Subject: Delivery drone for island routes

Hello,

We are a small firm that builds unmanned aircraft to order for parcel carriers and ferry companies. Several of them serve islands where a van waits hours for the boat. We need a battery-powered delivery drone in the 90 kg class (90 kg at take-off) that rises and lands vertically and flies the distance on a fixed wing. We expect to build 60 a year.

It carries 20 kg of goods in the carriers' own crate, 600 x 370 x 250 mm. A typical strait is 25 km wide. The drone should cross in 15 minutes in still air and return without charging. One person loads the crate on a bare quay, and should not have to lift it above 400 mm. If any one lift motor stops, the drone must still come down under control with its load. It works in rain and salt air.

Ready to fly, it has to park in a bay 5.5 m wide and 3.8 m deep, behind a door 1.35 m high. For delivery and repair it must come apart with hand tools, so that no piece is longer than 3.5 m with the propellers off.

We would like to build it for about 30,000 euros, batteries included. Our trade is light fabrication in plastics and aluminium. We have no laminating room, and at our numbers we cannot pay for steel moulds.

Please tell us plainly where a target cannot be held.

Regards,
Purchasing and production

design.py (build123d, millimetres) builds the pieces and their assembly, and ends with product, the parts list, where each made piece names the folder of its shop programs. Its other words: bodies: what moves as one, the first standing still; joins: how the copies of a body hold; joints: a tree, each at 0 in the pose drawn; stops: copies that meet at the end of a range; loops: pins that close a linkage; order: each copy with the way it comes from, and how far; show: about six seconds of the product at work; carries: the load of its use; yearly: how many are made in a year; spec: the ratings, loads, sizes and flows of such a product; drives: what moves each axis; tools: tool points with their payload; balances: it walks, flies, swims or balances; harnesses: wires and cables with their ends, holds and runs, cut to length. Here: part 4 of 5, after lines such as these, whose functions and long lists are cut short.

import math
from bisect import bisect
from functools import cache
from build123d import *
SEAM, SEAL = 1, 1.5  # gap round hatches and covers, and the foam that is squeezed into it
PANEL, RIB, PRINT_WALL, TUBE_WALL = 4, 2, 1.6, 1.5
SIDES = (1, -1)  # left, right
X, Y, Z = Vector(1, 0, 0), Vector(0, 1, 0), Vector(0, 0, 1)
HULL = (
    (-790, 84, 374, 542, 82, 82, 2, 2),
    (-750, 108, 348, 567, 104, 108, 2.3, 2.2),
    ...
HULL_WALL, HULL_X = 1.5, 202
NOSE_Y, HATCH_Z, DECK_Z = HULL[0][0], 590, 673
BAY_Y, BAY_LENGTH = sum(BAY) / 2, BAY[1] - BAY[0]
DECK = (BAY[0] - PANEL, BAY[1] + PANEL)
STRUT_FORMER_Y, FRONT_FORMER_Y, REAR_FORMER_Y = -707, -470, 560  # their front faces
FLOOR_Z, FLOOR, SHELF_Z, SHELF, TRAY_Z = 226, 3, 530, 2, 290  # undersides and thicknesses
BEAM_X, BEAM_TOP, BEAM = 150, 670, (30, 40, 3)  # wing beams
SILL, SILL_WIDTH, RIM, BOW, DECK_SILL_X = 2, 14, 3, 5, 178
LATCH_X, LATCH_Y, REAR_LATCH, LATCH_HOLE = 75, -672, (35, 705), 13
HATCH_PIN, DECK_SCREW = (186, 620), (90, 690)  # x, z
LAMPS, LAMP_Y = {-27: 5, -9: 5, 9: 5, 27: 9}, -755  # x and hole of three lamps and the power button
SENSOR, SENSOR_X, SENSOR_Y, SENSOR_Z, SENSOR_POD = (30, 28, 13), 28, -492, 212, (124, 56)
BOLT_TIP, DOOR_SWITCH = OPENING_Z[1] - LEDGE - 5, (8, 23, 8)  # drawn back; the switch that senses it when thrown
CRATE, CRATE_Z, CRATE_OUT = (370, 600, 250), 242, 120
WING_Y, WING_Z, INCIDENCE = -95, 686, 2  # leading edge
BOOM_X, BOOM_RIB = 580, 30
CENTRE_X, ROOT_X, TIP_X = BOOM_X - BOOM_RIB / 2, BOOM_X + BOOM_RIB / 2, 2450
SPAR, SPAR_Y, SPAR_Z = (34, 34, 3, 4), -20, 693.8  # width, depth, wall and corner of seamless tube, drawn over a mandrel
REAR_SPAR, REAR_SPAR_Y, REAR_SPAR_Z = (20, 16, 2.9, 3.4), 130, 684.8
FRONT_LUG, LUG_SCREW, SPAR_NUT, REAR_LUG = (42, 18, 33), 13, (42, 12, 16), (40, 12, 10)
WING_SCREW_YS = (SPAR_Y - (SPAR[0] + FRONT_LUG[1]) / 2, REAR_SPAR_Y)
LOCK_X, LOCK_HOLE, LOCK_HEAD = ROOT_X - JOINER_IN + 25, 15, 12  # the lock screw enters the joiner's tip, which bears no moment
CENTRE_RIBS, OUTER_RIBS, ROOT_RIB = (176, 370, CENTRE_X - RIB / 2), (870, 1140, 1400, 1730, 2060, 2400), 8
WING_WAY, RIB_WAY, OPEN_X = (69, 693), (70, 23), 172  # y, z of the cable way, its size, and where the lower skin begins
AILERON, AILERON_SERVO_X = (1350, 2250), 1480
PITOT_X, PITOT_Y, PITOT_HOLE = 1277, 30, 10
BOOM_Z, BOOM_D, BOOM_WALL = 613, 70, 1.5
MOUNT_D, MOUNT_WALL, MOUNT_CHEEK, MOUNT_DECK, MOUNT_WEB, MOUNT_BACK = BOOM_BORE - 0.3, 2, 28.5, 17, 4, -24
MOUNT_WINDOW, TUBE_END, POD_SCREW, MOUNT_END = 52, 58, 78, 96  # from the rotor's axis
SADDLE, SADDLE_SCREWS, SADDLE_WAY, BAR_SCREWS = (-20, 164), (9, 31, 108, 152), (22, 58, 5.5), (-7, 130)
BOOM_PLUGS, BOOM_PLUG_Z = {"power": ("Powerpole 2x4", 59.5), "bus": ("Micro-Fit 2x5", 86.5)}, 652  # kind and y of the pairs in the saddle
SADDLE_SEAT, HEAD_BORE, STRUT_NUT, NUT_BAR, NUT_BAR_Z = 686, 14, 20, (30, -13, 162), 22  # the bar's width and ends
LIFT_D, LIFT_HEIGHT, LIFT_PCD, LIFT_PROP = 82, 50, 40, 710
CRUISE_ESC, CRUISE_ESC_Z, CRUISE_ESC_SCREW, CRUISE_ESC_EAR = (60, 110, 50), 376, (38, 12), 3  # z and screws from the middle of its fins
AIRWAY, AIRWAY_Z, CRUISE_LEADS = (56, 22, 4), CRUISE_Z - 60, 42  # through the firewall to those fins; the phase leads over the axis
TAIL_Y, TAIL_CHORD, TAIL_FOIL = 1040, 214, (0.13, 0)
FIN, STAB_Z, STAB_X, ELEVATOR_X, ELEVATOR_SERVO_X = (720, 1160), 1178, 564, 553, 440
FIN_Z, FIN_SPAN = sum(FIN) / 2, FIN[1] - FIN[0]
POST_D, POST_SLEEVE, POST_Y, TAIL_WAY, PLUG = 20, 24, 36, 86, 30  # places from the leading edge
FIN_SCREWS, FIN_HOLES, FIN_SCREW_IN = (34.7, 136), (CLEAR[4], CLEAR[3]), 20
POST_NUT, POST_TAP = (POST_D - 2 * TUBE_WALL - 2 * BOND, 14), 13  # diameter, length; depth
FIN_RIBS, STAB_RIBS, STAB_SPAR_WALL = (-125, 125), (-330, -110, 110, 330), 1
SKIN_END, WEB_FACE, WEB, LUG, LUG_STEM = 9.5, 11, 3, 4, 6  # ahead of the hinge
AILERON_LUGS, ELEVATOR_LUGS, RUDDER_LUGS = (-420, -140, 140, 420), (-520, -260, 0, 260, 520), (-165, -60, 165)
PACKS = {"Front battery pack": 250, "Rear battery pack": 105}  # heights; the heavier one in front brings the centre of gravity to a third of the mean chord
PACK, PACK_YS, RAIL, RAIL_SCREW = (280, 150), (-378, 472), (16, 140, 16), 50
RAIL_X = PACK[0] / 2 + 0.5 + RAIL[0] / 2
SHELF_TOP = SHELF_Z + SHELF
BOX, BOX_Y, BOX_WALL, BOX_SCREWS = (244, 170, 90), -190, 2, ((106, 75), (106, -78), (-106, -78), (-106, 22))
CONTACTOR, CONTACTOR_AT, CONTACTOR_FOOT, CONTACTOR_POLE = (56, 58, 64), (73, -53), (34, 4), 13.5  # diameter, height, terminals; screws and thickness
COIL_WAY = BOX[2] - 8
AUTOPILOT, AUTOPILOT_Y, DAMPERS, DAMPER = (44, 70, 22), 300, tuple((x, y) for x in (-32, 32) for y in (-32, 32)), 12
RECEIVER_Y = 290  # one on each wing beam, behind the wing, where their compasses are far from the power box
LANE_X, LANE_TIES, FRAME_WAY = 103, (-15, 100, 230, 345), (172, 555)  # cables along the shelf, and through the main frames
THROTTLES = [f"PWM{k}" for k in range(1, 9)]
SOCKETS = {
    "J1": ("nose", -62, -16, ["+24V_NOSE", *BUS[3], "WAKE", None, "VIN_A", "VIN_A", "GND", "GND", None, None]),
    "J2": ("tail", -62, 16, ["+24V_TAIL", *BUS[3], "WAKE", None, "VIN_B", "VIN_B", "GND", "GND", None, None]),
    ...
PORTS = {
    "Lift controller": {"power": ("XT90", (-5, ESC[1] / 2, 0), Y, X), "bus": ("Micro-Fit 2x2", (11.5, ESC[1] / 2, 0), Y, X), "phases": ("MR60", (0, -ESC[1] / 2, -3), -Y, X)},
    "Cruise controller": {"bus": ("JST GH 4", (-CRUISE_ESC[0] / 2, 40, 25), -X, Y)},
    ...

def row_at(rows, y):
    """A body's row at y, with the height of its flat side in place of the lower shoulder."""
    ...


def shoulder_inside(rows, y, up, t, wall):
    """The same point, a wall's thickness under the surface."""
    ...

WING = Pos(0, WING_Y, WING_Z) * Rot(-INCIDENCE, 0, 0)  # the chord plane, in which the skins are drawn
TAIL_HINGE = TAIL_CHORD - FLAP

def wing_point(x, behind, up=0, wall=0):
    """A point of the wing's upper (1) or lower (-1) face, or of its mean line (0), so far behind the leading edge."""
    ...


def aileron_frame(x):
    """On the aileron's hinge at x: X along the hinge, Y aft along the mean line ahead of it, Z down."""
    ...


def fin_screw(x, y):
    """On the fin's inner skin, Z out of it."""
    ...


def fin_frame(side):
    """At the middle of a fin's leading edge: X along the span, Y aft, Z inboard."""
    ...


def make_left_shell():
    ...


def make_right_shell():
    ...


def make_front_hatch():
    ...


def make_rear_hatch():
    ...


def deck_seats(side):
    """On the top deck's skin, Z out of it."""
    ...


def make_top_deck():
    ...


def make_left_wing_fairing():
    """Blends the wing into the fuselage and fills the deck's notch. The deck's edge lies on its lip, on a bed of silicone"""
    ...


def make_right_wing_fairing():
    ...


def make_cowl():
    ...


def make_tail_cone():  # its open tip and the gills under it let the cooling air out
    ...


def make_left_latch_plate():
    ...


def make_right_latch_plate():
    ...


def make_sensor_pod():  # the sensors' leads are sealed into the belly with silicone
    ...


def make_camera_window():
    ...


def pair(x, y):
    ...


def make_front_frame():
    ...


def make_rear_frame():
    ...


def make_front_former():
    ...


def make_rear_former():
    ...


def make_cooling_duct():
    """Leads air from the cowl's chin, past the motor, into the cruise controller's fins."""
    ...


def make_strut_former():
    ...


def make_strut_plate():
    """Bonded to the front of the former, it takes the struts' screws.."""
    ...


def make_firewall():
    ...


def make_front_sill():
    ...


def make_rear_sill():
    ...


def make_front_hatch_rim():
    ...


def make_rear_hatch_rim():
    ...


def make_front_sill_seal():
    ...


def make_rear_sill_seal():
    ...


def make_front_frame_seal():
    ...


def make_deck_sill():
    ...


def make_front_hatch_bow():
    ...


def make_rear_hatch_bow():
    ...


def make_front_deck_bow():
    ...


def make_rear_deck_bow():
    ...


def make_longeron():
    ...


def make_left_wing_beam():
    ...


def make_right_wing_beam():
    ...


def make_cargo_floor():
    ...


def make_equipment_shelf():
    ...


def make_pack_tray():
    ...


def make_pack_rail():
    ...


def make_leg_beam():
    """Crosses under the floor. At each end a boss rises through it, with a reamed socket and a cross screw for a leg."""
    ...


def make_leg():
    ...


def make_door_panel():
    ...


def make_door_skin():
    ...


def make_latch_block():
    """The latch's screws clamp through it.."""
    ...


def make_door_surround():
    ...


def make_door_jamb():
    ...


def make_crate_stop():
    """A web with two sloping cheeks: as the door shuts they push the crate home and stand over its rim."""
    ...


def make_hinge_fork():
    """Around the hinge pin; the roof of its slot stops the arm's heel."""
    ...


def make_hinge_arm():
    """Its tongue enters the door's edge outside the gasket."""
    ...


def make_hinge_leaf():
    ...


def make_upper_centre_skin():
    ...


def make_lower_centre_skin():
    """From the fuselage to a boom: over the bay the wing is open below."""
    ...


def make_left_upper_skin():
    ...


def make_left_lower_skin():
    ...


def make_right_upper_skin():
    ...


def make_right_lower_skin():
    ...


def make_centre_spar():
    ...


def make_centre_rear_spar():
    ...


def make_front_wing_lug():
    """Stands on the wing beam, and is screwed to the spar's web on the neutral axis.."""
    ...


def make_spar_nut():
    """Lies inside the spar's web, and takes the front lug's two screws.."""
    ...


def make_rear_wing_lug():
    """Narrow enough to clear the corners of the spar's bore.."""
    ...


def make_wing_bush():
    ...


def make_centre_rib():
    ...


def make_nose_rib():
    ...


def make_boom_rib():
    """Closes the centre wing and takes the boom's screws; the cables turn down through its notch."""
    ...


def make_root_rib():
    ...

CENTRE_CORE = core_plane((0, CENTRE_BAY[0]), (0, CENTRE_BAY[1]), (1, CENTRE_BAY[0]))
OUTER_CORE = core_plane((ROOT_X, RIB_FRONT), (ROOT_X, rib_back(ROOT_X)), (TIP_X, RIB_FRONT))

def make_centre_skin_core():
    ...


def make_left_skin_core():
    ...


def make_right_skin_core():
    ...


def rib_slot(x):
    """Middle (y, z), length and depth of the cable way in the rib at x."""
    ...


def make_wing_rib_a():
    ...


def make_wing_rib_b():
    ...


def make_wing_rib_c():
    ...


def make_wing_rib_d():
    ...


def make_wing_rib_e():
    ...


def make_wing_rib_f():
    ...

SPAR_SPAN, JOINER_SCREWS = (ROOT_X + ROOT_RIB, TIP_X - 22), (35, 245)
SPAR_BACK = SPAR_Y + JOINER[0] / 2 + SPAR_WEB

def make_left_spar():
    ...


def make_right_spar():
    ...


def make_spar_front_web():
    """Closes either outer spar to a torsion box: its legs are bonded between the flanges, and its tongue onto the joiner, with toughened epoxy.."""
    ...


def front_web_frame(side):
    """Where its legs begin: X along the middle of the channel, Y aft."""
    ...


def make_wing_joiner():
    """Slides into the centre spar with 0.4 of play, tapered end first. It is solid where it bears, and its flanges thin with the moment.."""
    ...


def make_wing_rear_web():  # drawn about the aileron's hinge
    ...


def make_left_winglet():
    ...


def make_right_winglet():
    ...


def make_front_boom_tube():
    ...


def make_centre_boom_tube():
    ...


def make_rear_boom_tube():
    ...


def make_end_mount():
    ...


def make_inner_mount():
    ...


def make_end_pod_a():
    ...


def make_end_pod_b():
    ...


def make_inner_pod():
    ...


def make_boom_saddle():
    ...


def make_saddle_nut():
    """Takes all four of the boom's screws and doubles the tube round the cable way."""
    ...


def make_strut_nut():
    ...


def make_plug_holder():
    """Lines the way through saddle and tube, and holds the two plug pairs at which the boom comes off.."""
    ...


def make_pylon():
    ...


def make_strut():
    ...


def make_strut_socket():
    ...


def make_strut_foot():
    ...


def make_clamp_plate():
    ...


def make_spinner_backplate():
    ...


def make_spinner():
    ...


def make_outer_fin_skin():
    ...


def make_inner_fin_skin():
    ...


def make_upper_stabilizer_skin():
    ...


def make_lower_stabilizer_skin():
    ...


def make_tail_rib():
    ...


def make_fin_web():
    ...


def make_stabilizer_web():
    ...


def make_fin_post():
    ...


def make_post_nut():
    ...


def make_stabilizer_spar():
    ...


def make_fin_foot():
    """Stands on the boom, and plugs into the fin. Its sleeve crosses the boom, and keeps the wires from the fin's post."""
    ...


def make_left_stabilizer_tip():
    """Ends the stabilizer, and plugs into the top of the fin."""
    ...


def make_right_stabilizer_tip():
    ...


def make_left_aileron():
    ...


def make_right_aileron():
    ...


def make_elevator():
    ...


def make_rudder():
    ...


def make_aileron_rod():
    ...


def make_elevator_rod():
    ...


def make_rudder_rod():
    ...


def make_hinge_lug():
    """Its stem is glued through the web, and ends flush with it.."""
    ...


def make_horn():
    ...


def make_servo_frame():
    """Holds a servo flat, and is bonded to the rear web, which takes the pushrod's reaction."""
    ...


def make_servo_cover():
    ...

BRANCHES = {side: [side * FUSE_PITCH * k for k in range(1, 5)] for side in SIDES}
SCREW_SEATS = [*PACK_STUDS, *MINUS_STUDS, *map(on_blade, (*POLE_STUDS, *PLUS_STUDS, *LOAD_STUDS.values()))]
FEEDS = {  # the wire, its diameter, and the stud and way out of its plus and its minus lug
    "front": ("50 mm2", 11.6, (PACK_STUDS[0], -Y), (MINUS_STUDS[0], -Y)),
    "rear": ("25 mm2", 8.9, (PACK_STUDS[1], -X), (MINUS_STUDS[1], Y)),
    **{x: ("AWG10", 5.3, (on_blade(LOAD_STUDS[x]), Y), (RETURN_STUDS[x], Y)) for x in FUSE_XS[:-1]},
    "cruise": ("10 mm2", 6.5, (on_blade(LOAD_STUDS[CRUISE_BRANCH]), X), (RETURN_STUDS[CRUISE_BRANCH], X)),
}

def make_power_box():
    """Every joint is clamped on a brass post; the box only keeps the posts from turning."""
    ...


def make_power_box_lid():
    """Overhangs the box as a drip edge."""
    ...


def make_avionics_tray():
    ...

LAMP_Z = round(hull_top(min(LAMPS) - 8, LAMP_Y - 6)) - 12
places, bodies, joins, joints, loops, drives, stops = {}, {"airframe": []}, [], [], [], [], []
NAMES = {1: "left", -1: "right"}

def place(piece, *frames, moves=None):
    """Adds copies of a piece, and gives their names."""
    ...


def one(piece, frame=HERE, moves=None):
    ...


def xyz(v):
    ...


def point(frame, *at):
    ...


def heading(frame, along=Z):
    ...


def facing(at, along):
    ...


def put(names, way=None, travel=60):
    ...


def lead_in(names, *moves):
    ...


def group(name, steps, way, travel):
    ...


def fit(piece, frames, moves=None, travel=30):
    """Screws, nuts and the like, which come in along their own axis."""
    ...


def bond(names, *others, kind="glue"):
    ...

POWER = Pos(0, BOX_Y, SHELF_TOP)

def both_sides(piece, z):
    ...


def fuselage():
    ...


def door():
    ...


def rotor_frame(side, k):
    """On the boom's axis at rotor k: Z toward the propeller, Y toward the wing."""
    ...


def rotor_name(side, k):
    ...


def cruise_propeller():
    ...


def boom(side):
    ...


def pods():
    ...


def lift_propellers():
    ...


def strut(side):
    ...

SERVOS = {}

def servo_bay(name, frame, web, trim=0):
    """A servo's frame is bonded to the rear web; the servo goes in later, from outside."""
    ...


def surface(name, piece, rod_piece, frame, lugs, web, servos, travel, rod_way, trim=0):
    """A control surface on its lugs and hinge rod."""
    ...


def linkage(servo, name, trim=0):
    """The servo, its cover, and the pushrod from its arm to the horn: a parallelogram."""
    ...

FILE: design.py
def centre_wing():
    upper, lower = one("Upper centre skin", WING), place("Lower centre skin", *[WING * Pos(side * (CENTRE_X + OPEN_X) / 2, 0, 0) for side in SIDES])
    spars = [one("Centre spar", Pos(0, SPAR_Y, SPAR_Z)), one("Centre rear spar", Pos(0, REAR_SPAR_Y, REAR_SPAR_Z))]
    front_lugs, rear_lugs, bushes = (
        place(piece, *[Pos(side * BEAM_X, y, z) for side in SIDES])
        for piece, y, z in (("Front wing lug", WING_SCREW_YS[0], BEAM_TOP), ("Rear wing lug", REAR_SPAR_Y, REAR_SPAR_Z - 0.1), ("Wing bush", REAR_SPAR_Y, BEAM_TOP))
    )
    bays = [0, *(side * (a + b) / 2 for side in SIDES for a, b in zip(CENTRE_RIBS, CENTRE_RIBS[1:]))]
    cores, fairings = place("Centre skin core", *[Pos(x, 0, 0) * CENTRE_CORE.location for x in bays]), [one(f"{NAMES[side].title()} wing fairing") for side in SIDES]
    bond(front_lugs, spars[0])
    bond(rear_lugs + bushes, spars[1])
    bond(cores + fairings, upper)
    nuts = place("Spar nut", *[Pos(side * BEAM_X, SPAR_Y - SPAR[0] / 2 + SPAR[2] + SPAR_NUT[1] / 2, SPAR_Z) for side in SIDES])
    beam = [
        put(spars[0]), *[put(name, X * side, 480) for name, side in zip(nuts, SIDES)], put(front_lugs, -Y),
        fit("M6x35 screw", [facing((side * BEAM_X + end * LUG_SCREW, WING_SCREW_YS[0] - FRONT_LUG[1] / 2, SPAR_Z), -Y) for side in SIDES for end in SIDES], travel=60),
    ]
    steps = [put(upper), put(cores, -Z), *group("centre spar", beam, -Z, 60), put(spars[1], -Z), *[put(name, X * side, 480) for name, side in zip(rear_lugs, SIDES)], put(bushes, -Z)]
    ribs = [name for piece in ("Centre rib", "Nose rib") for name in place(piece, *[Pos(side * x, 0, 0) for side in SIDES for x in CENTRE_RIBS])]
    ends = place("Boom rib", *[Pos(side * BOOM_X, 0, 0) for side in SIDES])
    bond(ribs, upper, spars[0])
    for k, rib in enumerate(ribs):
        bond(rib, lower[k // len(CENTRE_RIBS) % 2])
    bond(ribs[:len(ribs) // 2], spars[1])
    bond(ends, *spars)
    bond(lower, upper)
    return [*steps, put(ribs, -Z), put(lower, -Z), *[put(name, X * side, 500) for name, side in zip(fairings, SIDES)], *[put(name, X * side) for name, side in zip(ends, SIDES)]]


AILERON_TRIM = 2.5  # the mean line falls off toward the trailing edge


def outer_wing(side):
    name, Side = f"{NAMES[side]} aileron", NAMES[side].title()
    frame = aileron_frame(side * sum(AILERON) / 2)
    skins = [one(f"{Side} lower skin", WING), one(f"{Side} upper skin", WING)]
    spar, joiner = one(f"{Side} spar"), one("Wing joiner", Pos(side * ROOT_X, SPAR_Y, SPAR_Z) * Rot(0, 0, 90 - 90 * side))
    front_web = one("Spar front web", front_web_frame(side))
    web = one("Wing rear web", frame * Pos(0, -WEB_FACE - WEB / 2, 0) * Rot(0, 0, 90 - 90 * side) * Pos(0, WEB_FACE + WEB / 2, 0))
    ribs = [one(f"Wing rib {letter}", Pos(side * x, 0, 0)) for letter, x in zip("abcdef", OUTER_RIBS)]
    root, pin = one("Root rib", Pos(side * (ROOT_X + ROOT_RIB / 2), 0, 0)), one("Rear wing pin", facing((side * (ROOT_X + 15), REAR_SPAR_Y, REAR_SPAR_Z), -X * side))
    winglet = one(f"{Side} winglet", WING * Pos(side * TIP_X, 0, 0))
    origin, along, up = (Vector(side * v.X, v.Y, v.Z) for v in (OUTER_CORE.origin, OUTER_CORE.x_dir * side, OUTER_CORE.z_dir))
    core = one(f"{Side} skin core", Plane(origin, along, up).location)
    bond([root, web, spar, winglet], *skins)
    bond(ribs, spar, web, skins[0])
    bond(ribs[:-1], core)
    bond([core, ribs[-1]], skins[1])
    bond(joiner, spar, root)
    bond(front_web, spar, joiner)
    bond(pin, root)
    bond(*skins)
    beam = [put(spar), put(joiner, -Y), fit("M5x16 screw", [facing((side * (ROOT_X + x), SPAR_BACK, SPAR_Z), Y) for x in JOINER_SCREWS]), put(front_web, -Y), put(root, -X * side, 300), put(pin, -X * side)]
    steps = [
        put(skins[0]), *group(f"{NAMES[side]} spar", beam, Z, 60), put(ribs, Z), put(web, -heading(frame)), put(servo_bay(name, aileron_frame(side * AILERON_SERVO_X), web, AILERON_TRIM), -heading(frame), 70), put(core, Z), put(skins[1], Z),
        *surface(name, f"{Side} aileron", "Aileron rod", frame, AILERON_LUGS, web, [name], 20, -side, AILERON_TRIM), put(winglet, X * side),
    ]
    if side > 0:
        under = [wing_point(PITOT_X, PITOT_Y - WING_Y + y, -1) for y in (-15, 0, 15)]
        steps.append(put(one("Pitot", Plane(under[1] - Z * 0.12, X, X.cross(under[2] - under[0])).location), -Z))
        bond("Pitot-1", skins[0])
    return steps


FROM_HINGE = Pos(0, TAIL_HINGE, 0)


def fin(side):
    frame, name = fin_frame(side), f"{NAMES[side]} rudder"
    skins, inward = [one("Outer fin skin", frame * Rot(0, 180, 0)), one("Inner fin skin", frame)], heading(frame)
    ribs, web = place("Tail rib", *[frame * Pos(x, 0, 0) for x in FIN_RIBS]), one("Fin web", frame * FROM_HINGE)
    screw = heading(frame * fin_screw(0, FIN_SCREWS[0]).location)
    axis = Plane((frame * Pos(0, POST_Y, 0)).position, screw.cross(Z), Z).location
    post, nuts = one("Fin post", axis), place("Post nut", *[axis * Pos(0, 0, end * (FIN_SPAN / 2 - FIN_SCREW_IN) - POST_NUT[1] / 2) for end in SIDES])
    bond([*ribs, web], *skins)
    bond(ribs, web, post)
    bond(*skins)
    bond(nuts, post)
    return [
        put(skins[0]), put(ribs, inward), put(web, inward), put(post, -Z, 600), *[put(nut, Z * end, 200) for nut, end in zip(nuts, SIDES)],
        put(servo_bay(name, frame * FROM_HINGE, web), inward, 60), put(skins[1], inward),
        *surface(name, "Rudder", "Rudder rod", frame * FROM_HINGE, RUDDER_LUGS, web, [name], 25, side),
    ]


def fin_screws(side, end):
    """At the top (1) or the foot (-1)."""
    return [fit(piece, [fin_frame(side) * fin_screw(side * end * (FIN_SPAN / 2 - FIN_SCREW_IN), y).location]) for piece, y in zip(("M4x10 screw", "Tapping screw"), FIN_SCREWS)]


STABILIZER = Pos(0, TAIL_Y, STAB_Z) * Rot(0, 180, 0)
ELEVATOR_SERVOS = ["left elevator", "right elevator"]


def stabilizer():
    skins = [one("Upper stabilizer skin", Pos(0, TAIL_Y, STAB_Z)), one("Lower stabilizer skin", STABILIZER)]
    ribs, web = place("Tail rib", *[STABILIZER * Pos(x, 0, 0) for x in STAB_RIBS]), one("Stabilizer web", STABILIZER * FROM_HINGE)
    spar = one("Stabilizer spar", STABILIZER * Pos(0, POST_Y, 0))
    tips = [one(f"{NAMES[side].title()} stabilizer tip", Pos(side * BOOM_X, TAIL_Y, STAB_Z)) for side in SIDES]
    bond([*ribs, web, *tips], *skins)
    bond(ribs, web, spar)
    bond(tips, spar)
    bond(*skins)
    bays = [put(servo_bay(name, STABILIZER * Pos(-side * ELEVATOR_SERVO_X, 0, 0) * FROM_HINGE, web), -Z) for name, side in zip(ELEVATOR_SERVOS, SIDES)]
    return [
        put(skins[0]), put(ribs, -Z), put(web, -Z), put(spar, X, 1200), *bays, put(skins[1], -Z),
        *surface("elevator", "Elevator", "Elevator rod", STABILIZER * FROM_HINGE, ELEVATOR_LUGS, web, ELEVATOR_SERVOS, 25, 1), *[put(name, X * side) for name, side in zip(tips, SIDES)],
    ]


def top_deck():
    deck, bows = one("Top deck"), [one("Front deck bow"), one("Rear deck bow")]
    bond(bows, deck)
    strips, arches = [both_sides(f"{End} deck seal", DECK_Z + SEAL / 2) for End in ("Front", "Rear")], [one(f"{End} frame seal") for End in ("Front", "Rear")]
    for k, End in enumerate(("Front", "Rear")):
        bond([names[k] for names in strips], f"Deck sill-{k + 1}")
        bond(arches[k], f"{End} frame-1")
    return [
        *[put(names, Z) for names in strips], *group("top deck", [put(deck), put(bows, -Z)], Z, 80),
        *[fit("M4x10 screw", [facing((x, y, z), Y * end) for x, z in pair(*DECK_SCREW)]) for y, end in zip(DECK, (-1, 1))],
        *[fit("Tapping screw", [seat.location]) for side in SIDES for seat in deck_seats(side)], put(arches, Z, 150),
    ]


def packs():
    return [put([one(piece, Pos(0, y, TRAY_Z + PANEL)) for piece, y in zip(PACKS, PACK_YS)], Z, 450), fit("M6x16 screw", [Pos(side * RAIL_X, y, TRAY_Z + PANEL + RAIL[2] + 5) for y in PACK_YS for side in SIDES])]


def pack_hatch(End, end, latch):
    """The hatch slides with its two pins into the main frame, and its latches hold the other end."""
    skin, rim, bow = (one(f"{End} hatch{piece}") for piece in ("", " rim", " bow"))
    pins = place("Hatch pin", *[facing((x, DECK[end > 0] + end * (SEAM + PANEL + 1), z), -Y * end) for x, z in pair(*HATCH_PIN)])
    bond([rim, bow], skin)
    bond([rim, *pins], bow)
    bond(seal := one(f"{End} sill seal"), f"{End} sill-1")
    return [
        put(seal, Y * end, 500), {"group": f"{End} hatch", "steps": [put(skin), put(bow, -Z, 130), put(rim, -Z), put(pins, -Y * end)]}, lead_in(f"@{End} hatch", Y * end * 7, Z * 150),
        fit("Hatch latch", [Pos(x, v, HATCH_Z + SEAM + RIM) for x, v in pair(*latch)], travel=50),
    ]


def final_assembly():
    steps = [*fuselage(), *door(), *group("centre wing", centre_wing(), Z, 80)]
    for y in WING_SCREW_YS:
        steps.append(lead_in(place("M8x25 screw", *[facing((side * BEAM_X, y, BEAM_TOP - BEAM[2]), -Z) for side in SIDES]), -Z * 200, X * 500))
    for side in SIDES:
        steps += [*group(f"{NAMES[side]} boom", boom(side), -Z, 100), fit("M8x50 screw", [Pos(side * BOOM_X, y, SADDLE_SEAT) for y in SADDLE_SCREWS], travel=90)]
        steps += strut(side)
        steps += [*group(f"{NAMES[side]} fin", fin(side), Z, 200), *fin_screws(side, -1)]
    steps += [*group("stabilizer", stabilizer(), Z, 80), *fin_screws(1, 1), *fin_screws(-1, 1)]
    for side in SIDES:
        steps += [*group(f"{NAMES[side]} wing", outer_wing(side), X * side, 320), fit("M6x12 screw", [Pos(side * LOCK_X, SPAR_Y, SPAR_Z + SPAR[1] / 2)])]
    for servo in SERVOS:
        steps += linkage(servo, "elevator" if servo in ELEVATOR_SERVOS else servo, AILERON_TRIM * ("aileron" in servo))
    plates = [one("Left latch plate"), one("Right latch plate")]
    bond(plates, "Front hatch-1")
    front = pack_hatch("Front", -1, (LATCH_X, LATCH_Y))
    front[1]["steps"].append(put(plates, Z))
    crate = Pos(CRATE_OUT, BAY_Y, CRATE_Z)
    bond(one("Parcel", crate * Pos(0, 0, 4), "crate"), one("Crate", crate, "crate"), kind="rests")
    joints.append({"name": "crate", "type": "slide", "on": "airframe", "moves": "crate", "at": xyz(crate.position), "axis": [1, 0, 0], "range": [-CRATE_OUT, 60], "comes_out": True, "lifts_off": True})
    stops.append({"joint": "crate", "at": -CRATE_OUT, "between": ["Crate-1", "Rear guide-1"]})
    return [
        *steps, *packs(), *pods(), put(one("Power box lid", POWER), Z, 180), fit("Tapping screw", [POWER * Pos(x, y, BOX[2] + 1.5) for x, y in BOX_SCREWS]), *top_deck(),
        *front, *pack_hatch("Rear", 1, REAR_LATCH), *cruise_propeller(), *lift_propellers(), *group("cargo", [put("Crate-1"), put("Parcel-1", Z, 260)], X, 300),
    ]


order = final_assembly()


# ---------------------------------------------------------------- wiring
# 89 V: each pack reaches the plus bar through its own 400 A contactor and time-lag fuse: the front one on 50 mm2 with 300 A, the rear one on 25 mm2 with 150 A.
#   They give 137 and 55 A in the hover, 203 and 82 A in a transition at 77 V, and 388 and 157 A for the seconds of full thrust at 79 V.
#   Each lift controller (24 A, 57 at peak) has its own 50 A fuse and AWG10 pair; the cruise controller (55 A, 89 at peak) has 80 A and 10 mm2.
# 24 V: each pack's fused 5 A outlet feeds a 240 W converter; a long press on the nose's button wakes the packs, or shuts them down once disarmed.
#   The supply board joins the two, and fuses each servo (0.9 A, 1.5 at peak: 2 A, AWG22), each coil and the pitot (1 A), and the nose, the tail and the avionics (2 A).
# 5 V: two 1 A regulators on the supply board, one for each input of the flight controller.
# CAN 1 and 2 reach the lift controllers and servos of the left and the right side, and CAN 1 the pitot;
#   CAN 3 reaches the cruise controller, the packs, the receivers, the rangefinder and the lamp.
#   Each runs at 500 kbit/s, with the built-in terminators of its two farthest units switched on.
#   Each lift controller also has a PWM line of its own, which it follows if its bus falls silent.
# The flight controller closes the contactors only if the packs lie within 1 V of each other and the door switch senses the thrown bolt.
#   Each then holds itself in. The two poles of the arming plug lie in series with the two coils: pulling it cuts all nine motors.

FREE_LENGTHS = {  # from each end or hold to the next, run by run
    "Lift phases": [78],
    "Front pack": [130, 170, 72],
    "Rear pack": [205, 122, 125, 119, 135, 119, 220],
    "Cruise power": [135, 160, 89, 64, 155, 73, 195],
    "Cruise phases": [160],
    "Left fin bus": [165, 110, 235, 125],
    "Left elevator lead": [200],
    "Left wing bus": [310, 280, 85, 75, 190, 255],
    "Right fin bus": [165, 260, 245, 125],
    "Right elevator lead": [350],
    "Right wing bus": [310, 280, 270, 85],
    "Nose bus": [65, 300, 80, 165, 135, 120, 155, 155, 95, 90, 165, 60, 200, 335, 245],
    "Tail bus": [155, 55, 80, 80, 155, 215, 195],
    "Camera": [125, 125, 150, 75, 375],
    "Avionics": [38, 55, 205, 110],
    "Throttles": [120],
    "Interlock": [205, 85, 95, 85, 125, 90, 45, 60, 170],
    "Power feed": [125, 110, 115, 100, 120, 95, 125, 100, 125, 405, 115],
    "Boom power": [525, 90, 145, 740, 480, 90, 145, 740],
    "Bus feed": [250, 435],
    "Boom bus": [110, 650, 80, 125, 755, 355, 80, 125, 495, 270, 120],
    "Centre bus": [245, 425],
}
harnesses = []
FUSELAGE_BUILT, PACKS_IN = "Door gasket-1", "M6x16 screw-4"
COLOURS, SERVO_AMPS = ("red", "black", "white", "blue"), 0.9


def frame_of(copy):
    piece, number = copy.rsplit("-", 1)
    return places[piece][int(number) - 1]


class Harness:
    def __init__(self, name, after=FUSELAGE_BUILT):
        self.name, self.ends, self.holds, self.runs, self.wires, self.lengths = name, {}, {}, [], [], iter(FREE_LENGTHS.get(name, FREE_LENGTHS.get(name.partition(" ")[2].capitalize(), ())))
        self.nets = {}  # of each end, from pin 1 on
        harnesses.append({"name": name, "after": after, "ends": self.ends, "holds": self.holds, "runs": self.runs, "wires": self.wires})

    def end(self, name, nets=(), **words):
        self.ends[name], self.nets[name] = words, list(nets)
        return name

    def socket(self, ref):
        return self.end(ref, SOCKETS[ref][3], board="Supply board-1", ref=ref, keyed=f"labelled {SOCKETS[ref][0]}")

    def lead(self, copy, at, out, row=X, by="lead", port="lead", **more):
        frame = frame_of(copy)
        return self.end(f"{copy} {port}", on=copy, by=by, at=point(frame, *at), out=xyz(heading(frame, out)), row=xyz(heading(frame, row)), **more)

    def plug(self, copy, port="bus", **more):
        kind, *place = PORTS[copy.rsplit("-", 1)[0]][port]
        return self.lead(copy, *place, by=kind, port=port, **more)

    def part_from(self, other, name, at, onward, nets, kind=None):
        """An inline plug pair where the aircraft comes apart, with slack to draw it out."""
        for harness, mate, out in ((self, other, -onward), (other, self, onward)):
            harness.end(name, nets, by=kind or f"Micro-Fit 2x{len(nets) // 2}", at=xyz(at), out=xyz(out), row=xyz(Y), mates=f"{mate.name}.{name}")
        return name

    def ring(self, stud, out):
        x, y, z, thread = stud  # a stud's screw that is already in is taken out for its lug
        on = f"M{thread} terminal screw-{[seat for seat in SCREW_SEATS if seat[3] == thread].index(stud) + 1}"
        return self.end(f"ring {len(self.ends)}", on=on, by=f"ring M{thread}", at=point(POWER, x, y, z), out=xyz(out), row=xyz(Z), fitted_in_place=True)

    def splice(self, at, along=Y, **more):
        return self.end(f"splice {len(self.ends)}", by="splice", at=xyz(at), along=xyz(along), **more)

    def hold(self, at, along=Y, **how):
        name = f"hold {len(self.holds) + 1}"
        self.holds[name] = {**how, "at": xyz(at), "along": xyz(along)}
        return name

    def dab(self, copy, at, along=Y):
        return self.hold(at, along, by="glue", on=copy)

    def run(self, *stops, cover=None):
        via = [item for stop in stops[:-1] for item in ([stop, next(self.lengths, 0)] if isinstance(stop, str) else [xyz(stop)])]
        self.runs.append({"via": [*via, stops[-1]], **({"cover": cover} if cover else {})})

    def wire(self, net, start, pin, end, to_pin, kind, amps):
        self.wires.append([net, f"{start}.{pin}", f"{end}.{to_pin}", kind, amps])

    def from_bars(self, feed, fork, end, amps, net, first=1, way=()):
        """A pair of cables from two ring terminals in the power box, which meet at the fork. way: where the plus cable is led."""
        size, _, *lugs = FEEDS[feed]
        for k, ((stud, out), name) in enumerate(zip(lugs, (net, "BAT_MINUS"))):
            terminal, at = self.ring(stud, out), Vector(*stud[:3]) + Z * FEEDS[feed][1] / 2
            outside = at + out * (abs(Vector(BOX).dot(out)) / 2 + 4 - at.dot(out))
            self.run(terminal, point(POWER, *outside), *(() if k else way), fork, cover="sleeve" if out.X else None)
            self.wire(name, terminal, 1, end, first + k, f"{size} {COLOURS[k]} silicone", amps)

    def pins(self, end, net):
        """Where a net lies on an end; a splice or a lead takes the nets as they come."""
        if net not in self.nets[end]:
            self.nets[end].append(net)
        return [pin for pin, name in enumerate(self.nets[end], 1) if name == net]

    def bus(self, ref, feeds, *stops, signals=(), grounds=1):
        """A stretch of the bus from a board socket: its 24 V feeds with their amps, the CAN pair, ground, and further signals."""
        self.run(*stops, cover="twisted")
        high, low, ground = SOCKETS[ref][3][1:4]
        cores = [*((net, "red", amps, 0) for net, amps in feeds.items()), (high, "white", 0, 0), (low, "blue", 0, 0), *((ground, "black", sum(feeds.values()) / grounds, -k) for k in range(grounds))]
        for net, colour, amps, k in (*cores, *((net, "yellow", 0, 0) for net in signals)):
            self.wire(net, stops[0], self.pins(stops[0], net)[k], stops[-1], self.pins(stops[-1], net)[k], f"AWG{22 if amps > 0.3 else 26} {colour} PTFE", max(amps, 0.02))


def through_wing(harness, side, y, d):
    """A thick bundle is tied to the wing beam and a thin one glued to the first rib, where a hand reaches; from there they are threaded through."""
    ribs = [(side * x, y, WING_WAY[1] - (RIB_WAY[1] - d) / 2 + lift) for x, lift in zip(CENTRE_RIBS, (0.3, 1.3))]
    if d > 10:
        return [harness.hold((side * (BEAM_X - (BEAM[0] + d + 1) / 2), 8, BEAM_TOP - 6), tie=f"{NAMES[side].title()} wing beam-1"), (side * (BEAM_X - 12), y - 8, 682), *ribs]
    return [harness.dab(f"Centre rib-{3 * SIDES.index(side) + 1}", ribs[0], X * side), ribs[1]]


def lift_unit_copy(piece, side, k):
    return f"{piece}-{4 * SIDES.index(side) + k + 1}"


def lift_plug(harness, side, k, port, **more):
    return harness.plug(lift_unit_copy("Lift controller", side, k), port, **more)


def boom_harnesses(side, name, nets):
    """One runs through the centre wing, and one is drawn into the boom on the bench; they meet at a plug pair in the saddle."""
    Side, (kind, y) = NAMES[side].title(), BOOM_PLUGS[name]
    feed, harness = Harness(f"{Side} {name} feed", "@centre wing"), Harness(f"{Side} boom {name}", f"Strut foot-{SIDES.index(side) + 1}")
    return feed, harness, feed.part_from(harness, "saddle", (side * BOOM_X, y, BOOM_PLUG_Z), -Z, nets, kind)


def inner_mount(side, k):
    return f"Inner mount-{2 * SIDES.index(side) + k}"


def pack_cables():
    front, rear = Harness("Front pack", "M8 terminal screw-1"), Harness("Rear pack", "M8 terminal screw-1")
    plug, fork = front.plug("Front battery pack-1", "power", after=PACKS_IN), front.hold((58, -380, 650), -Y)
    front.from_bars("front", fork, plug, 137, "FRONT_PLUS")
    front.run(fork, plug)
    ties = [rear.hold((-LANE_X, y, SHELF_TOP + 9), tie="Equipment shelf-1") for y in LANE_TIES]
    plug = rear.plug("Rear battery pack-1", "power", after=PACKS_IN)
    rear.from_bars("rear", ties[0], plug, 55, "REAR_PLUS", way=[(-150, -225, 585), rear.dab("Power box-1", (-BOX[0] / 2 - 5, BOX_Y + 60, SHELF_TOP + 14))])
    rear.run(*ties, (-92, DECK[1], 558), (-76, 440, 552), plug, cover="sleeve")


def boom_power(side):
    axis, nets = Pos(side * BOOM_X, 0, BOOM_Z), [net for k in range(4) for net in (f"+89V_{NAMES[side].upper()}_{k + 1}", "BAT_MINUS")]
    feed, harness, saddle = boom_harnesses(side, "power", nets)
    fork, y = feed.hold((side * 52, -48, 606), (0, 0.8, 0.6)), BOOM_PLUGS["power"][1]
    for k, x in enumerate(BRANCHES[side]):
        feed.from_bars(x, fork, saddle, 24, nets[2 * k], 2 * k + 1)
    feed.run(fork, *through_wing(feed, side, WING_WAY[0] - 16, 20), bare := feed.hold((side * 480, y, WING_WAY[1] - 1), X * side), cover="braid")
    feed.run(bare, (side * 545, y, WING_WAY[1] - 1), saddle)
    for inner, outer in ((1, 0), (2, 3)):
        frame = rotor_frame(side, inner)
        plugs = {k: lift_plug(harness, side, k, "power") for k in (inner, outer)}
        branch, beside = harness.hold(point(frame, 0, 135, -18)), [point(frame, 6 - MOUNT_CHEEK, v, -13.5) for v in (MOUNT_WINDOW, 0, -MOUNT_WINDOW)]
        harness.run(saddle, point(axis, 0, y + (60 if inner == 2 else -60), -24), branch, cover="sleeve")
        harness.run(branch, plugs[inner])
        harness.run(branch, beside[0], harness.dab(inner_mount(side, inner), beside[1]), beside[2], *[point(axis, 21, TAIL_Y + POST_Y, -14)] * (inner == 2), plugs[outer], cover="sleeve")
        for k, plug in plugs.items():
            for pin in (1, 2):
                harness.wire(nets[2 * k + pin - 1], saddle, 2 * k + pin, plug, pin, f"AWG10 {COLOURS[pin - 1]} silicone", 24)


def phase_leads():
    for side in SIDES:
        for k in range(4):
            controller = lift_unit_copy("Lift controller", side, k)
            harness = Harness(f"{rotor_name(side, k).capitalize()} phases", lift_unit_copy("Lift stator", side, k))
            harness.lengths = iter(FREE_LENGTHS["Lift phases"])
            ends = harness.lead(lift_unit_copy("Lift stator", side, k), (0, 3 - LIFT_D / 2, 5), -Y, pitch=4.2), harness.plug(controller, "phases")
            harness.run(ends[0], point(rotor_frame(side, k), 0, -68, 9), ends[1])
            for pin, net in enumerate("UVW", 1):
                harness.wire(net, ends[0], pin, ends[1], pin, "2.5 mm2 black silicone", 29)
    harness = Harness("Cruise phases")
    ends = harness.lead("Cruise stator-1", (0, CRUISE_LEADS, 0), -Z, pitch=7), harness.lead("Cruise controller-1", (0, 25, CRUISE_ESC[2] - AIRWAY[1] / 2 - 2), Z, by="bullet", port="phases", pitch=12, amps=120, mm2=10)
    harness.run(ends[0], (0, -715, 492), ends[1], cover="sleeve")
    for pin, net in enumerate("UVW", 1):
        harness.wire(net, ends[0], pin, ends[1], pin, "10 mm2 black silicone", 65)


def on_shell(harness, side, y, z, off):
    """A dab of glue on the inside of the upper shoulder."""
    at = min((shoulder_inside(HULL, y, 1, k / 50, HULL_WALL + off) for k in range(51)), key=lambda p: abs(p.Z - z))
    return harness.dab(f"{NAMES[side].title()} shell-1", (side * at.X, y, min(at.Z, z)), (side * (row_at(HULL, y + 1)[0] - row_at(HULL, y)[0]), 1, 0))


def cruise_power():
    harness = Harness("Cruise power")
    fork, end = harness.hold((FRAME_WAY[0], DECK[0] + 22, FRAME_WAY[1] + 8)), harness.lead("Cruise controller-1", (CRUISE_ESC[0] / 2, 40, 25), X, Y, pitch=8)
    harness.from_bars("cruise", fork, end, 55, "+89V_CRUISE")
    harness.run(fork, on_shell(harness, 1, -350, 555, 7), on_shell(harness, 1, -410, 545, 7), (146, FRONT_FORMER_Y, 530), on_shell(harness, 1, -520, 500, 7), on_shell(harness, 1, -580, 470, 7), end, cover="sleeve")


def servo_frame(name):
    return f"Servo frame-{list(SERVOS).index(name) + 1}"


def to_servo(name, coming):
    """The way to a servo's socket: through the tab of its frame, if the socket faces away."""
    frame = SERVOS[name][0]
    return [point(frame, *at) for at in ((45, -33, 0), (-40, -33, 0), (-62, -54, 0))] if heading(frame, X).dot(coming) < 0 else []


def up_to_wing(harness, side, y, d):
    return [(side * 40, 105, 630), (side * 100, y - 4, 680), *through_wing(harness, side, y, d)]


def can_socket(ref, first):
    """The nets of a unit's four pins, in DroneCAN's order."""
    return [first, *SOCKETS[ref][3][1:4]]


def boom_bus(side):
    ref, axis = "J3" if side > 0 else "J5", Pos(side * BOOM_X, 0, BOOM_Z)
    nets = SOCKETS[ref][3]
    feed, harness, saddle = boom_harnesses(side, "bus", nets)
    to_rudder, to_elevator, throttles = {nets[0]: SERVO_AMPS}, {nets[4]: SERVO_AMPS}, nets[5:9]
    both = to_rudder | to_elevator
    controllers = [lift_plug(harness, side, k, "bus", nets=can_socket(ref, throttles[k])) for k in range(4)]
    rudder, elevator, Side = f"{NAMES[side]} rudder", f"{NAMES[side]} elevator", NAMES[side].title()
    root, tail = harness.splice(point(axis, 0, 180, 8), -Y), harness.splice(point(axis, 0, TAIL_Y + 64, 8))
    feed.bus(ref, both, feed.socket(ref), *up_to_wing(feed, side, WING_WAY[0] + 8, 4), (side * 555, 82, 690), saddle, signals=throttles, grounds=2)
    harness.bus(ref, both, saddle, root, signals=throttles, grounds=2)
    for k, far, feeds, onward in ((1, 0, {}, controllers[0]), (2, 3, both, tail)):
        frame = rotor_frame(side, k)
        tee = harness.splice(point(frame, 18, 115, 4))
        harness.bus(ref, feeds, root, *[point(axis, 22, 40, 4)] * (k == 1), tee, signals=(throttles[k], throttles[far]))
        harness.bus(ref, {}, tee, controllers[k], signals=[throttles[k]])
        harness.bus(ref, feeds, tee, harness.dab(inner_mount(side, k), point(frame, 21, 0, -20)), *[point(axis, -20, TAIL_Y + POST_Y - 6, 8)] * (k == 2), onward, signals=[throttles[far]])
    harness.bus(ref, {}, tail, controllers[3], signals=[throttles[3]])
    fin_bus, lead = Harness(f"{Side} fin bus", servo_frame(rudder)), Harness(f"{Side} elevator lead", f"{Side} stabilizer tip-1")
    way = side * BOOM_X, TAIL_Y + TAIL_WAY + 19
    foot, top = harness.part_from(fin_bus, "foot", (*way, FIN[0] + 10), Z, [*nets[:5], None]), fin_bus.part_from(lead, "top", (*way, FIN[1] - 20), Z, can_socket(ref, nets[4]))
    harness.bus(ref, both, tail, point(axis, 0, TAIL_Y + TAIL_WAY, BOOM_D / 2), foot)
    fin_bus.bus(ref, both, foot, tee := fin_bus.splice((*way, FIN_Z - 95), Z))
    fin_bus.bus(ref, to_rudder, tee, *to_servo(rudder, Z), fin_bus.plug(SERVOS[rudder][1]))
    fin_bus.bus(ref, to_elevator, tee, *[point(SERVOS[rudder][0], side * x, -24, 0) for x in (-30, 30)], fin_bus.dab(f"Tail rib-{SIDES.index(side) + 2}", (way[0] + side * 6.8, way[1], FIN_Z + FIN_RIBS[1]), Z), top)
    lead.bus(ref, to_elevator, top, (side * (STAB_X - 20), way[1], STAB_Z), *to_servo(elevator, -X * side), lead.plug(SERVOS[elevator][1]))


def wing_bus(side):
    ref, name, Side = "J4" if side > 0 else "J6", f"{NAMES[side]} aileron", NAMES[side].title()
    inner, harness, nets = Harness(f"{Side} centre bus", "@centre wing"), Harness(f"{Side} wing bus", servo_frame(name)), SOCKETS[ref][3]
    to_aileron, to_pitot = {nets[0]: SERVO_AMPS}, {net: 0.05 for net in nets[4:5]}
    root = inner.part_from(harness, "root", (side * ROOT_X, WING_WAY[0] + 18, WING_WAY[1] - 1), X * side, nets)
    inner.bus(ref, to_aileron | to_pitot, inner.socket(ref), *up_to_wing(inner, side, WING_WAY[0] + 18, 3), root)
    dabs = [harness.dab(f"Wing rib {letter}-{SIDES.index(side) + 1}", (side * x, y, z - depth / 2 + 2), X * side) for letter, x in zip("abc", OUTER_RIBS) for y, z, _, depth in [rib_slot(x)]]
    servo = [dabs[2], *to_servo(name, X * side), harness.plug(SERVOS[name][1])]
    if side < 0:
        return harness.bus(ref, to_aileron, root, *dabs[:2], *servo)
    tee = harness.splice(wing_point(PITOT_X - 60, PITOT_Y + 20 - WING_Y), X)
    harness.bus(ref, to_aileron | to_pitot, root, *dabs[:2], tee)
    harness.bus(ref, to_pitot, tee, harness.lead("Pitot-1", (0, 0, 3), Z, Y, by="solder", pitch=1.5))
    harness.bus(ref, to_aileron, tee, *servo)


def beam_tie(harness, side, y, inside=True):
    return harness.hold((side * (BEAM_X + BEAM[0] / 2 + (-BEAM[2] - 3.5 if inside else 3)), y, BEAM_TOP - 28), tie=f"{NAMES[side].title()} wing beam-1")


def pack_bus(harness, ref, number, amps, tee_at, tie_ys, y):
    """From the board past a converter and a receiver to a pack's small outlet. Gives the splice beside the pack, at y."""
    socket, converter, pack = harness.socket(ref), harness.plug(f"Converter-{number}", "power"), harness.plug(f"{list(PACKS)[number - 1]}-1", after=PACKS_IN)
    ties, tee = [beam_tie(harness, -1, v) for v in tie_ys], harness.splice(tee_at)
    beside, nets = harness.splice((-FRAME_WAY[0] - 4, y, FRAME_WAY[1])), SOCKETS[ref][3]
    before, branch = ([], [beam_tie(harness, 1, RECEIVER_Y - 50)]) if number == 1 else (ties[:1], [])  # the first receiver's branch crosses to the left beam
    harness.bus(ref, {nets[0]: amps + 0.05}, socket, *before, tee, signals=["WAKE"])
    harness.bus(ref, {nets[0]: 0.05}, tee, *branch, harness.lead(f"Satellite receiver-{number}", (20, 0, 4), X, Y, pitch=1))
    harness.bus(ref, {nets[0]: amps} if amps else {}, tee, *ties[len(before):], (-FRAME_WAY[0], DECK[number - 1], FRAME_WAY[1]), beside, signals=["WAKE"])
    harness.run(ties[0], converter, cover="twisted")
    harness.run(beside, pack, cover="twisted")
    for k, pole in enumerate(("PLUS", "MINUS")):
        harness.wire(f"AUX{number}_{pole}", pack, k + 1, converter, k + 1, f"AWG20 {COLOURS[k]} PTFE", 2)
    for k, colour in enumerate(("white", "blue", "black", "yellow")):
        harness.wire(nets[k + 6], converter, k + 3, socket, k + 7, f"AWG20 {COLOURS[k // 2]} PTFE", 3.5)
        harness.wire(nets[k + 1], beside, harness.pins(beside, nets[k + 1])[0], pack, k + 3, f"AWG26 {colour} PTFE", 0.02)
    return beside


def fuselage_buses():
    nose = Harness("Nose bus")
    beside, tee = pack_bus(nose, "J1", 1, 0.1, (-75, 140, 610), (20, -110, -225), DECK[0] - 30), nose.splice((-150, -575, 490))
    nose.bus("J1", {"+24V_NOSE": 0.1}, beside, on_shell(nose, -1, -400, 545, 2), (-152, FRONT_FORMER_Y, 520), on_shell(nose, -1, -530, 500, 2), tee, signals=["WAKE"])
    nose.bus("J1", {}, tee, nose.plug("Cruise controller-1", nets=can_socket("J1", None)))
    nose.bus("J1", {"+24V_NOSE": 0.05}, tee, (-90, -570, 380), nose.plug("Rangefinder-1"))
    nose.bus("J1", {"+24V_NOSE": 0.05}, tee, (-40, STRUT_FORMER_Y, 528), nose.lead("Status lamp-1", (-20, LAMP_Y + 6, LAMP_Z + 3), Y, pitch=1), signals=["WAKE"])
    pack_bus(Harness("Tail bus"), "J2", 2, 0, (-BEAM_X - 4, 240, BEAM_TOP - 28), (190, 317), DECK[1] + 30)

    camera = Harness("Camera")
    ends = camera.plug("Vision computer-1", "camera"), camera.lead("Landing camera-1", (0, 0, SENSOR[2]), Z, pitch=1)
    camera.run(ends[0], camera.dab("Equipment shelf-1", (128, -100, SHELF_TOP + 2)), camera.dab("Equipment shelf-1", (128, -220, SHELF_TOP + 2)), (FRAME_WAY[0], DECK[0], FRAME_WAY[1] - 15), on_shell(camera, 1, -335, 520, 2), on_shell(camera, 1, -400, 500, 2), (150, FRONT_FORMER_Y, 440), ends[1], cover="twisted")
    for pin, net in enumerate(("USB_5V", "GND", "USB_DP", "USB_DM"), 1):
        camera.wire(net, ends[0], pin, ends[1], pin, f"AWG26 {COLOURS[pin - 1]} PTFE", 0.2 if pin < 3 else 0.02)


def avionics():
    harness = Harness("Avionics")
    socket, autopilot = harness.socket("J7"), harness.plug("Flight controller-1")
    fork = harness.hold((0, AUTOPILOT_Y - 68, SHELF_TOP + 62))
    harness.run(socket, fork, autopilot)
    for pin, net in enumerate(SOCKETS["J7"][3][:13], 1):
        harness.wire(net, socket, pin, autopilot, pin, f"AWG24 {COLOURS[(pin + 1) % 2 + 2 * (pin > 4)]} PTFE", 0.4 if pin < 5 else 0.02)
    for first, piece, amps in ((14, "Vision computer", 0.42), (16, "Radio", 0.21)):
        plug = harness.plug(f"{piece}-1")
        harness.run(fork, plug, cover="twisted")
        for k, signal in enumerate(("TX", "RX")):
            harness.wire(SOCKETS["J7"][3][first + k - 1], socket, first + k, plug, k + 1, f"AWG24 {COLOURS[k]} PTFE", amps)
            harness.wire(f"{piece.split()[-1].upper()}_{signal}", autopilot, first + k, plug, k + 3, f"AWG26 {COLOURS[k + 2]} PTFE", 0.02)


def throttle_lead():
    harness = Harness("Throttles")
    ends = harness.socket("J9"), harness.plug("Flight controller-1", "throttles")
    harness.run(*ends)
    for pin, net in enumerate(THROTTLES, 1):
        harness.wire(net, ends[0], pin, ends[1], pin, "AWG26 yellow PTFE", 0.02)

def interlock():
    harness = Harness("Interlock", "@skeleton")
    socket, ties = harness.socket("J8"), [beam_tie(harness, 1, y, False) for y in (50, -30, -120, -200)]
    arming, door_switch = harness.lead("Arming socket-1", (0, 0, -14), -Z, by="solder", pitch=2.5), harness.lead("Door switch-1", (0, DOOR_SWITCH[1] / 2, 4), Y, pitch=1.5, after=FUSELAGE_BUILT)
    coils, fork = [harness.lead(f"Contactor-{k}", (-21, 0, CONTACTOR[1]), Z, Y, by="solder", pitch=5) for k in (1, 2)], harness.hold(point(POWER, 95, CONTACTOR_AT[1], COIL_WAY), X)
    harness.run(socket, (160, 100, 612), *ties, point(POWER, BOX[0] / 2 + 8, CONTACTOR_AT[1], COIL_WAY), fork, cover="twisted")
    for branch in ((ties[2], arming), (ties[0], door_switch), (fork, coils[0]), (fork, point(POWER, 10, CONTACTOR_AT[1] - 20, COIL_WAY - 4), coils[1])):
        harness.run(*branch, cover="twisted")
    pins = [(end, pin + 1) for end, count in zip((arming, *coils, door_switch), (4, 2, 2, 3)) for pin in range(count)]
    for k, (net, (end, pin)) in enumerate(zip(SOCKETS["J8"][3], pins), 1):
        harness.wire(net, socket, k, end, pin, f"AWG24 {COLOURS[pin - 1]} PTFE", 0.02 if end == door_switch else 0.25)


def wiring():
    pack_cables()
    cruise_power()
    phase_leads()
    for side in SIDES:
        boom_power(side)
        boom_bus(side)
        wing_bus(side)
    fuselage_buses()
    avionics()
    throttle_lead()
    interlock()


wiring()


# ---------------------------------------------------------------- the product

def copies(piece, shape):
    return [at * shape for at in places[piece]]


if __name__ == "__main__":
    assembly = Compound(children=[
        *copies("Left shell", make_left_shell()),  # Left shell
        *copies("Right shell", make_right_shell()),  # Right shell
        *copies("Front hatch", make_front_hatch()),  # Front hatch
        *copies("Rear hatch", make_rear_hatch()),  # Rear hatch
        *copies("Top deck", make_top_deck()),  # Top deck
        *copies("Upper centre skin", make_upper_centre_skin()),  # Upper centre skin
        *copies("Lower centre skin", make_lower_centre_skin()),  # Lower centre skin
        *copies("Left upper skin", make_left_upper_skin()),  # Left upper skin
        *copies("Left lower skin", make_left_lower_skin()),  # Left lower skin
        *copies("Right upper skin", make_right_upper_skin()),  # Right upper skin
        *copies("Right lower skin", make_right_lower_skin()),  # Right lower skin
        *copies("Outer fin skin", make_outer_fin_skin()),  # Outer fin skin
        *copies("Inner fin skin", make_inner_fin_skin()),  # Inner fin skin
        *copies("Upper stabilizer skin", make_upper_stabilizer_skin()),  # Upper stabilizer skin
        *copies("Lower stabilizer skin", make_lower_stabilizer_skin()),  # Lower stabilizer skin
        *copies("Left aileron", make_left_aileron()),  # Left aileron
        *copies("Right aileron", make_right_aileron()),  # Right aileron
        *copies("Elevator", make_elevator()),  # Elevator
        *copies("Rudder", make_rudder()),  # Rudder
        *copies("Camera window", make_camera_window()),  # Camera window
        *copies("Power box lid", make_power_box_lid()),  # Power box lid
        *copies("Servo cover", make_servo_cover()),  # Servo cover
        *copies("Cowl", make_cowl()),  # Cowl
        *copies("Spinner", make_spinner()),  # Spinner
        *copies("Tail cone", make_tail_cone()),  # Tail cone
        *copies("Left winglet", make_left_winglet()),  # Left winglet
        *copies("Right winglet", make_right_winglet()),  # Right winglet
        *copies("End pod a", make_end_pod_a()),  # End pod a
        *copies("End pod b", make_end_pod_b()),  # End pod b
        *copies("Inner pod", make_inner_pod()),  # Inner pod
        *copies("Pylon", make_pylon()),  # Pylon
        *copies("Strut socket", make_strut_socket()),  # Strut socket
        *copies("Fin foot", make_fin_foot()),  # Fin foot
        *copies("Left stabilizer tip", make_left_stabilizer_tip()),  # Left stabilizer tip
        *copies("Right stabilizer tip", make_right_stabilizer_tip()),  # Right stabilizer tip
        *copies("Sensor pod", make_sensor_pod()),  # Sensor pod
        *copies("Left latch plate", make_left_latch_plate()),  # Left latch plate
        *copies("Right latch plate", make_right_latch_plate()),  # Right latch plate
        *copies("Servo frame", make_servo_frame()),  # Servo frame
        *copies("Crate stop", make_crate_stop()),  # Crate stop
        *copies("Strut foot", make_strut_foot()),  # Strut foot
        *copies("Power box", make_power_box()),  # Power box
        *copies("Front frame", make_front_frame()),  # Front frame
        *copies("Rear frame", make_rear_frame()),  # Rear frame
        *copies("Front former", make_front_former()),  # Front former
        *copies("Rear former", make_rear_former()),  # Rear former
        *copies("Strut former", make_strut_former()),  # Strut former
        *copies("Front hatch rim", make_front_hatch_rim()),  # Front hatch rim
        *copies("Rear hatch rim", make_rear_hatch_rim()),  # Rear hatch rim
        *copies("Front hatch bow", make_front_hatch_bow()),  # Front hatch bow
        *copies("Rear hatch bow", make_rear_hatch_bow()),  # Rear hatch bow
        *copies("Cargo floor", make_cargo_floor()),  # Cargo floor
        *copies("Equipment shelf", make_equipment_shelf()),  # Equipment shelf
        *copies("Pack tray", make_pack_tray()),  # Pack tray
        *copies("Avionics tray", make_avionics_tray()),  # Avionics tray
        *copies("Door jamb", make_door_jamb()),  # Door jamb
        *copies("Latch block", make_latch_block()),  # Latch block
        *copies("Centre rib", make_centre_rib()),  # Centre rib
        *copies("Nose rib", make_nose_rib()),  # Nose rib
        *copies("Root rib", make_root_rib()),  # Root rib
        *copies("Wing rib a", make_wing_rib_a()),  # Wing rib a
        *copies("Wing rib b", make_wing_rib_b()),  # Wing rib b
        *copies("Wing rib c", make_wing_rib_c()),  # Wing rib c
        *copies("Wing rib d", make_wing_rib_d()),  # Wing rib d
        *copies("Wing rib e", make_wing_rib_e()),  # Wing rib e
        *copies("Wing rib f", make_wing_rib_f()),  # Wing rib f
        *copies("Wing rear web", make_wing_rear_web()),  # Wing rear web
        *copies("Tail rib", make_tail_rib()),  # Tail rib
        *copies("Fin web", make_fin_web()),  # Fin web
        *copies("Stabilizer web", make_stabilizer_web()),  # Stabilizer web
        *copies("Hinge lug", make_hinge_lug()),  # Hinge lug
        *copies("Door surround", make_door_surround()),  # Door surround
        *copies("Door panel", make_door_panel()),  # Door panel
        *copies("Firewall", make_firewall()),  # Firewall
        *copies("Front sill", make_front_sill()),  # Front sill
        *copies("Rear sill", make_rear_sill()),  # Rear sill
        *copies("Front deck bow", make_front_deck_bow()),  # Front deck bow
        *copies("Rear deck bow", make_rear_deck_bow()),  # Rear deck bow
        *copies("Pack rail", make_pack_rail()),  # Pack rail
        *copies("Leg beam", make_leg_beam()),  # Leg beam
        *copies("Hinge fork", make_hinge_fork()),  # Hinge fork
        *copies("Hinge leaf", make_hinge_leaf()),  # Hinge leaf
        *copies("Wing bush", make_wing_bush()),  # Wing bush
        *copies("Post nut", make_post_nut()),  # Post nut
        *copies("End mount", make_end_mount()),  # End mount
        *copies("Inner mount", make_inner_mount()),  # Inner mount
        *copies("Saddle nut", make_saddle_nut()),  # Saddle nut
        *copies("Strut nut", make_strut_nut()),  # Strut nut
        *copies("Strut plate", make_strut_plate()),  # Strut plate
        *copies("Clamp plate", make_clamp_plate()),  # Clamp plate
        *copies("Spinner backplate", make_spinner_backplate()),  # Spinner backplate
        *copies("Horn", make_horn()),  # Horn
        *copies("Left wing beam", make_left_wing_beam()),  # Left wing beam
        *copies("Right wing beam", make_right_wing_beam()),  # Right wing beam
        *copies("Strut", make_strut()),  # Strut
        *copies("Door skin", make_door_skin()),  # Door skin
        *copies("Front boom tube", make_front_boom_tube()),  # Front boom tube
        *copies("Centre boom tube", make_centre_boom_tube()),  # Centre boom tube
        *copies("Rear boom tube", make_rear_boom_tube()),  # Rear boom tube
        *copies("Centre spar", make_centre_spar()),  # Centre spar
        *copies("Centre rear spar", make_centre_rear_spar()),  # Centre rear spar
        *copies("Front wing lug", make_front_wing_lug()),  # Front wing lug
        *copies("Spar nut", make_spar_nut()),  # Spar nut
        *copies("Rear wing lug", make_rear_wing_lug()),  # Rear wing lug
        *copies("Left spar", make_left_spar()),  # Left spar
        *copies("Right spar", make_right_spar()),  # Right spar
        *copies("Spar front web", make_spar_front_web()),  # Spar front web
        *copies("Wing joiner", make_wing_joiner()),  # Wing joiner
        *copies("Boom saddle", make_boom_saddle()),  # Boom saddle
        *copies("Fin post", make_fin_post()),  # Fin post
        *copies("Stabilizer spar", make_stabilizer_spar()),  # Stabilizer spar
        *copies("Hinge arm", make_hinge_arm()),  # Hinge arm
        *copies("Boom rib", make_boom_rib()),  # Boom rib
        *copies("Leg", make_leg()),  # Leg
        *copies("Longeron", make_longeron()),  # Longeron
        *copies("Aileron rod", make_aileron_rod()),  # Aileron rod
        *copies("Elevator rod", make_elevator_rod()),  # Elevator rod
        *copies("Rudder rod", make_rudder_rod()),  # Rudder rod
        *copies("Left wing fairing", make_left_wing_fairing()),  # Left wing fairing
        *copies("Right wing fairing", make_right_wing_fairing()),  # Right wing fairing
        *copies("Cooling duct", make_cooling_duct()),  # Cooling duct
        *copies("Plug holder", make_plug_holder()),  # Plug holder
        *copies("Deck sill", make_deck_sill()),  # Deck sill
        *copies("Centre skin core", make_centre_skin_core()),  # Centre skin core
        *copies("Left skin core", make_left_skin_core()),  # Left skin core
        *copies("Right skin core", make_right_skin_core()),  # Right skin core
        *copies("Front sill seal", make_front_sill_seal()),  # Front sill seal
        *copies("Rear sill seal", make_rear_sill_seal()),  # Rear sill seal
        *copies("Front frame seal", make_front_frame_seal()),  # Front frame seal
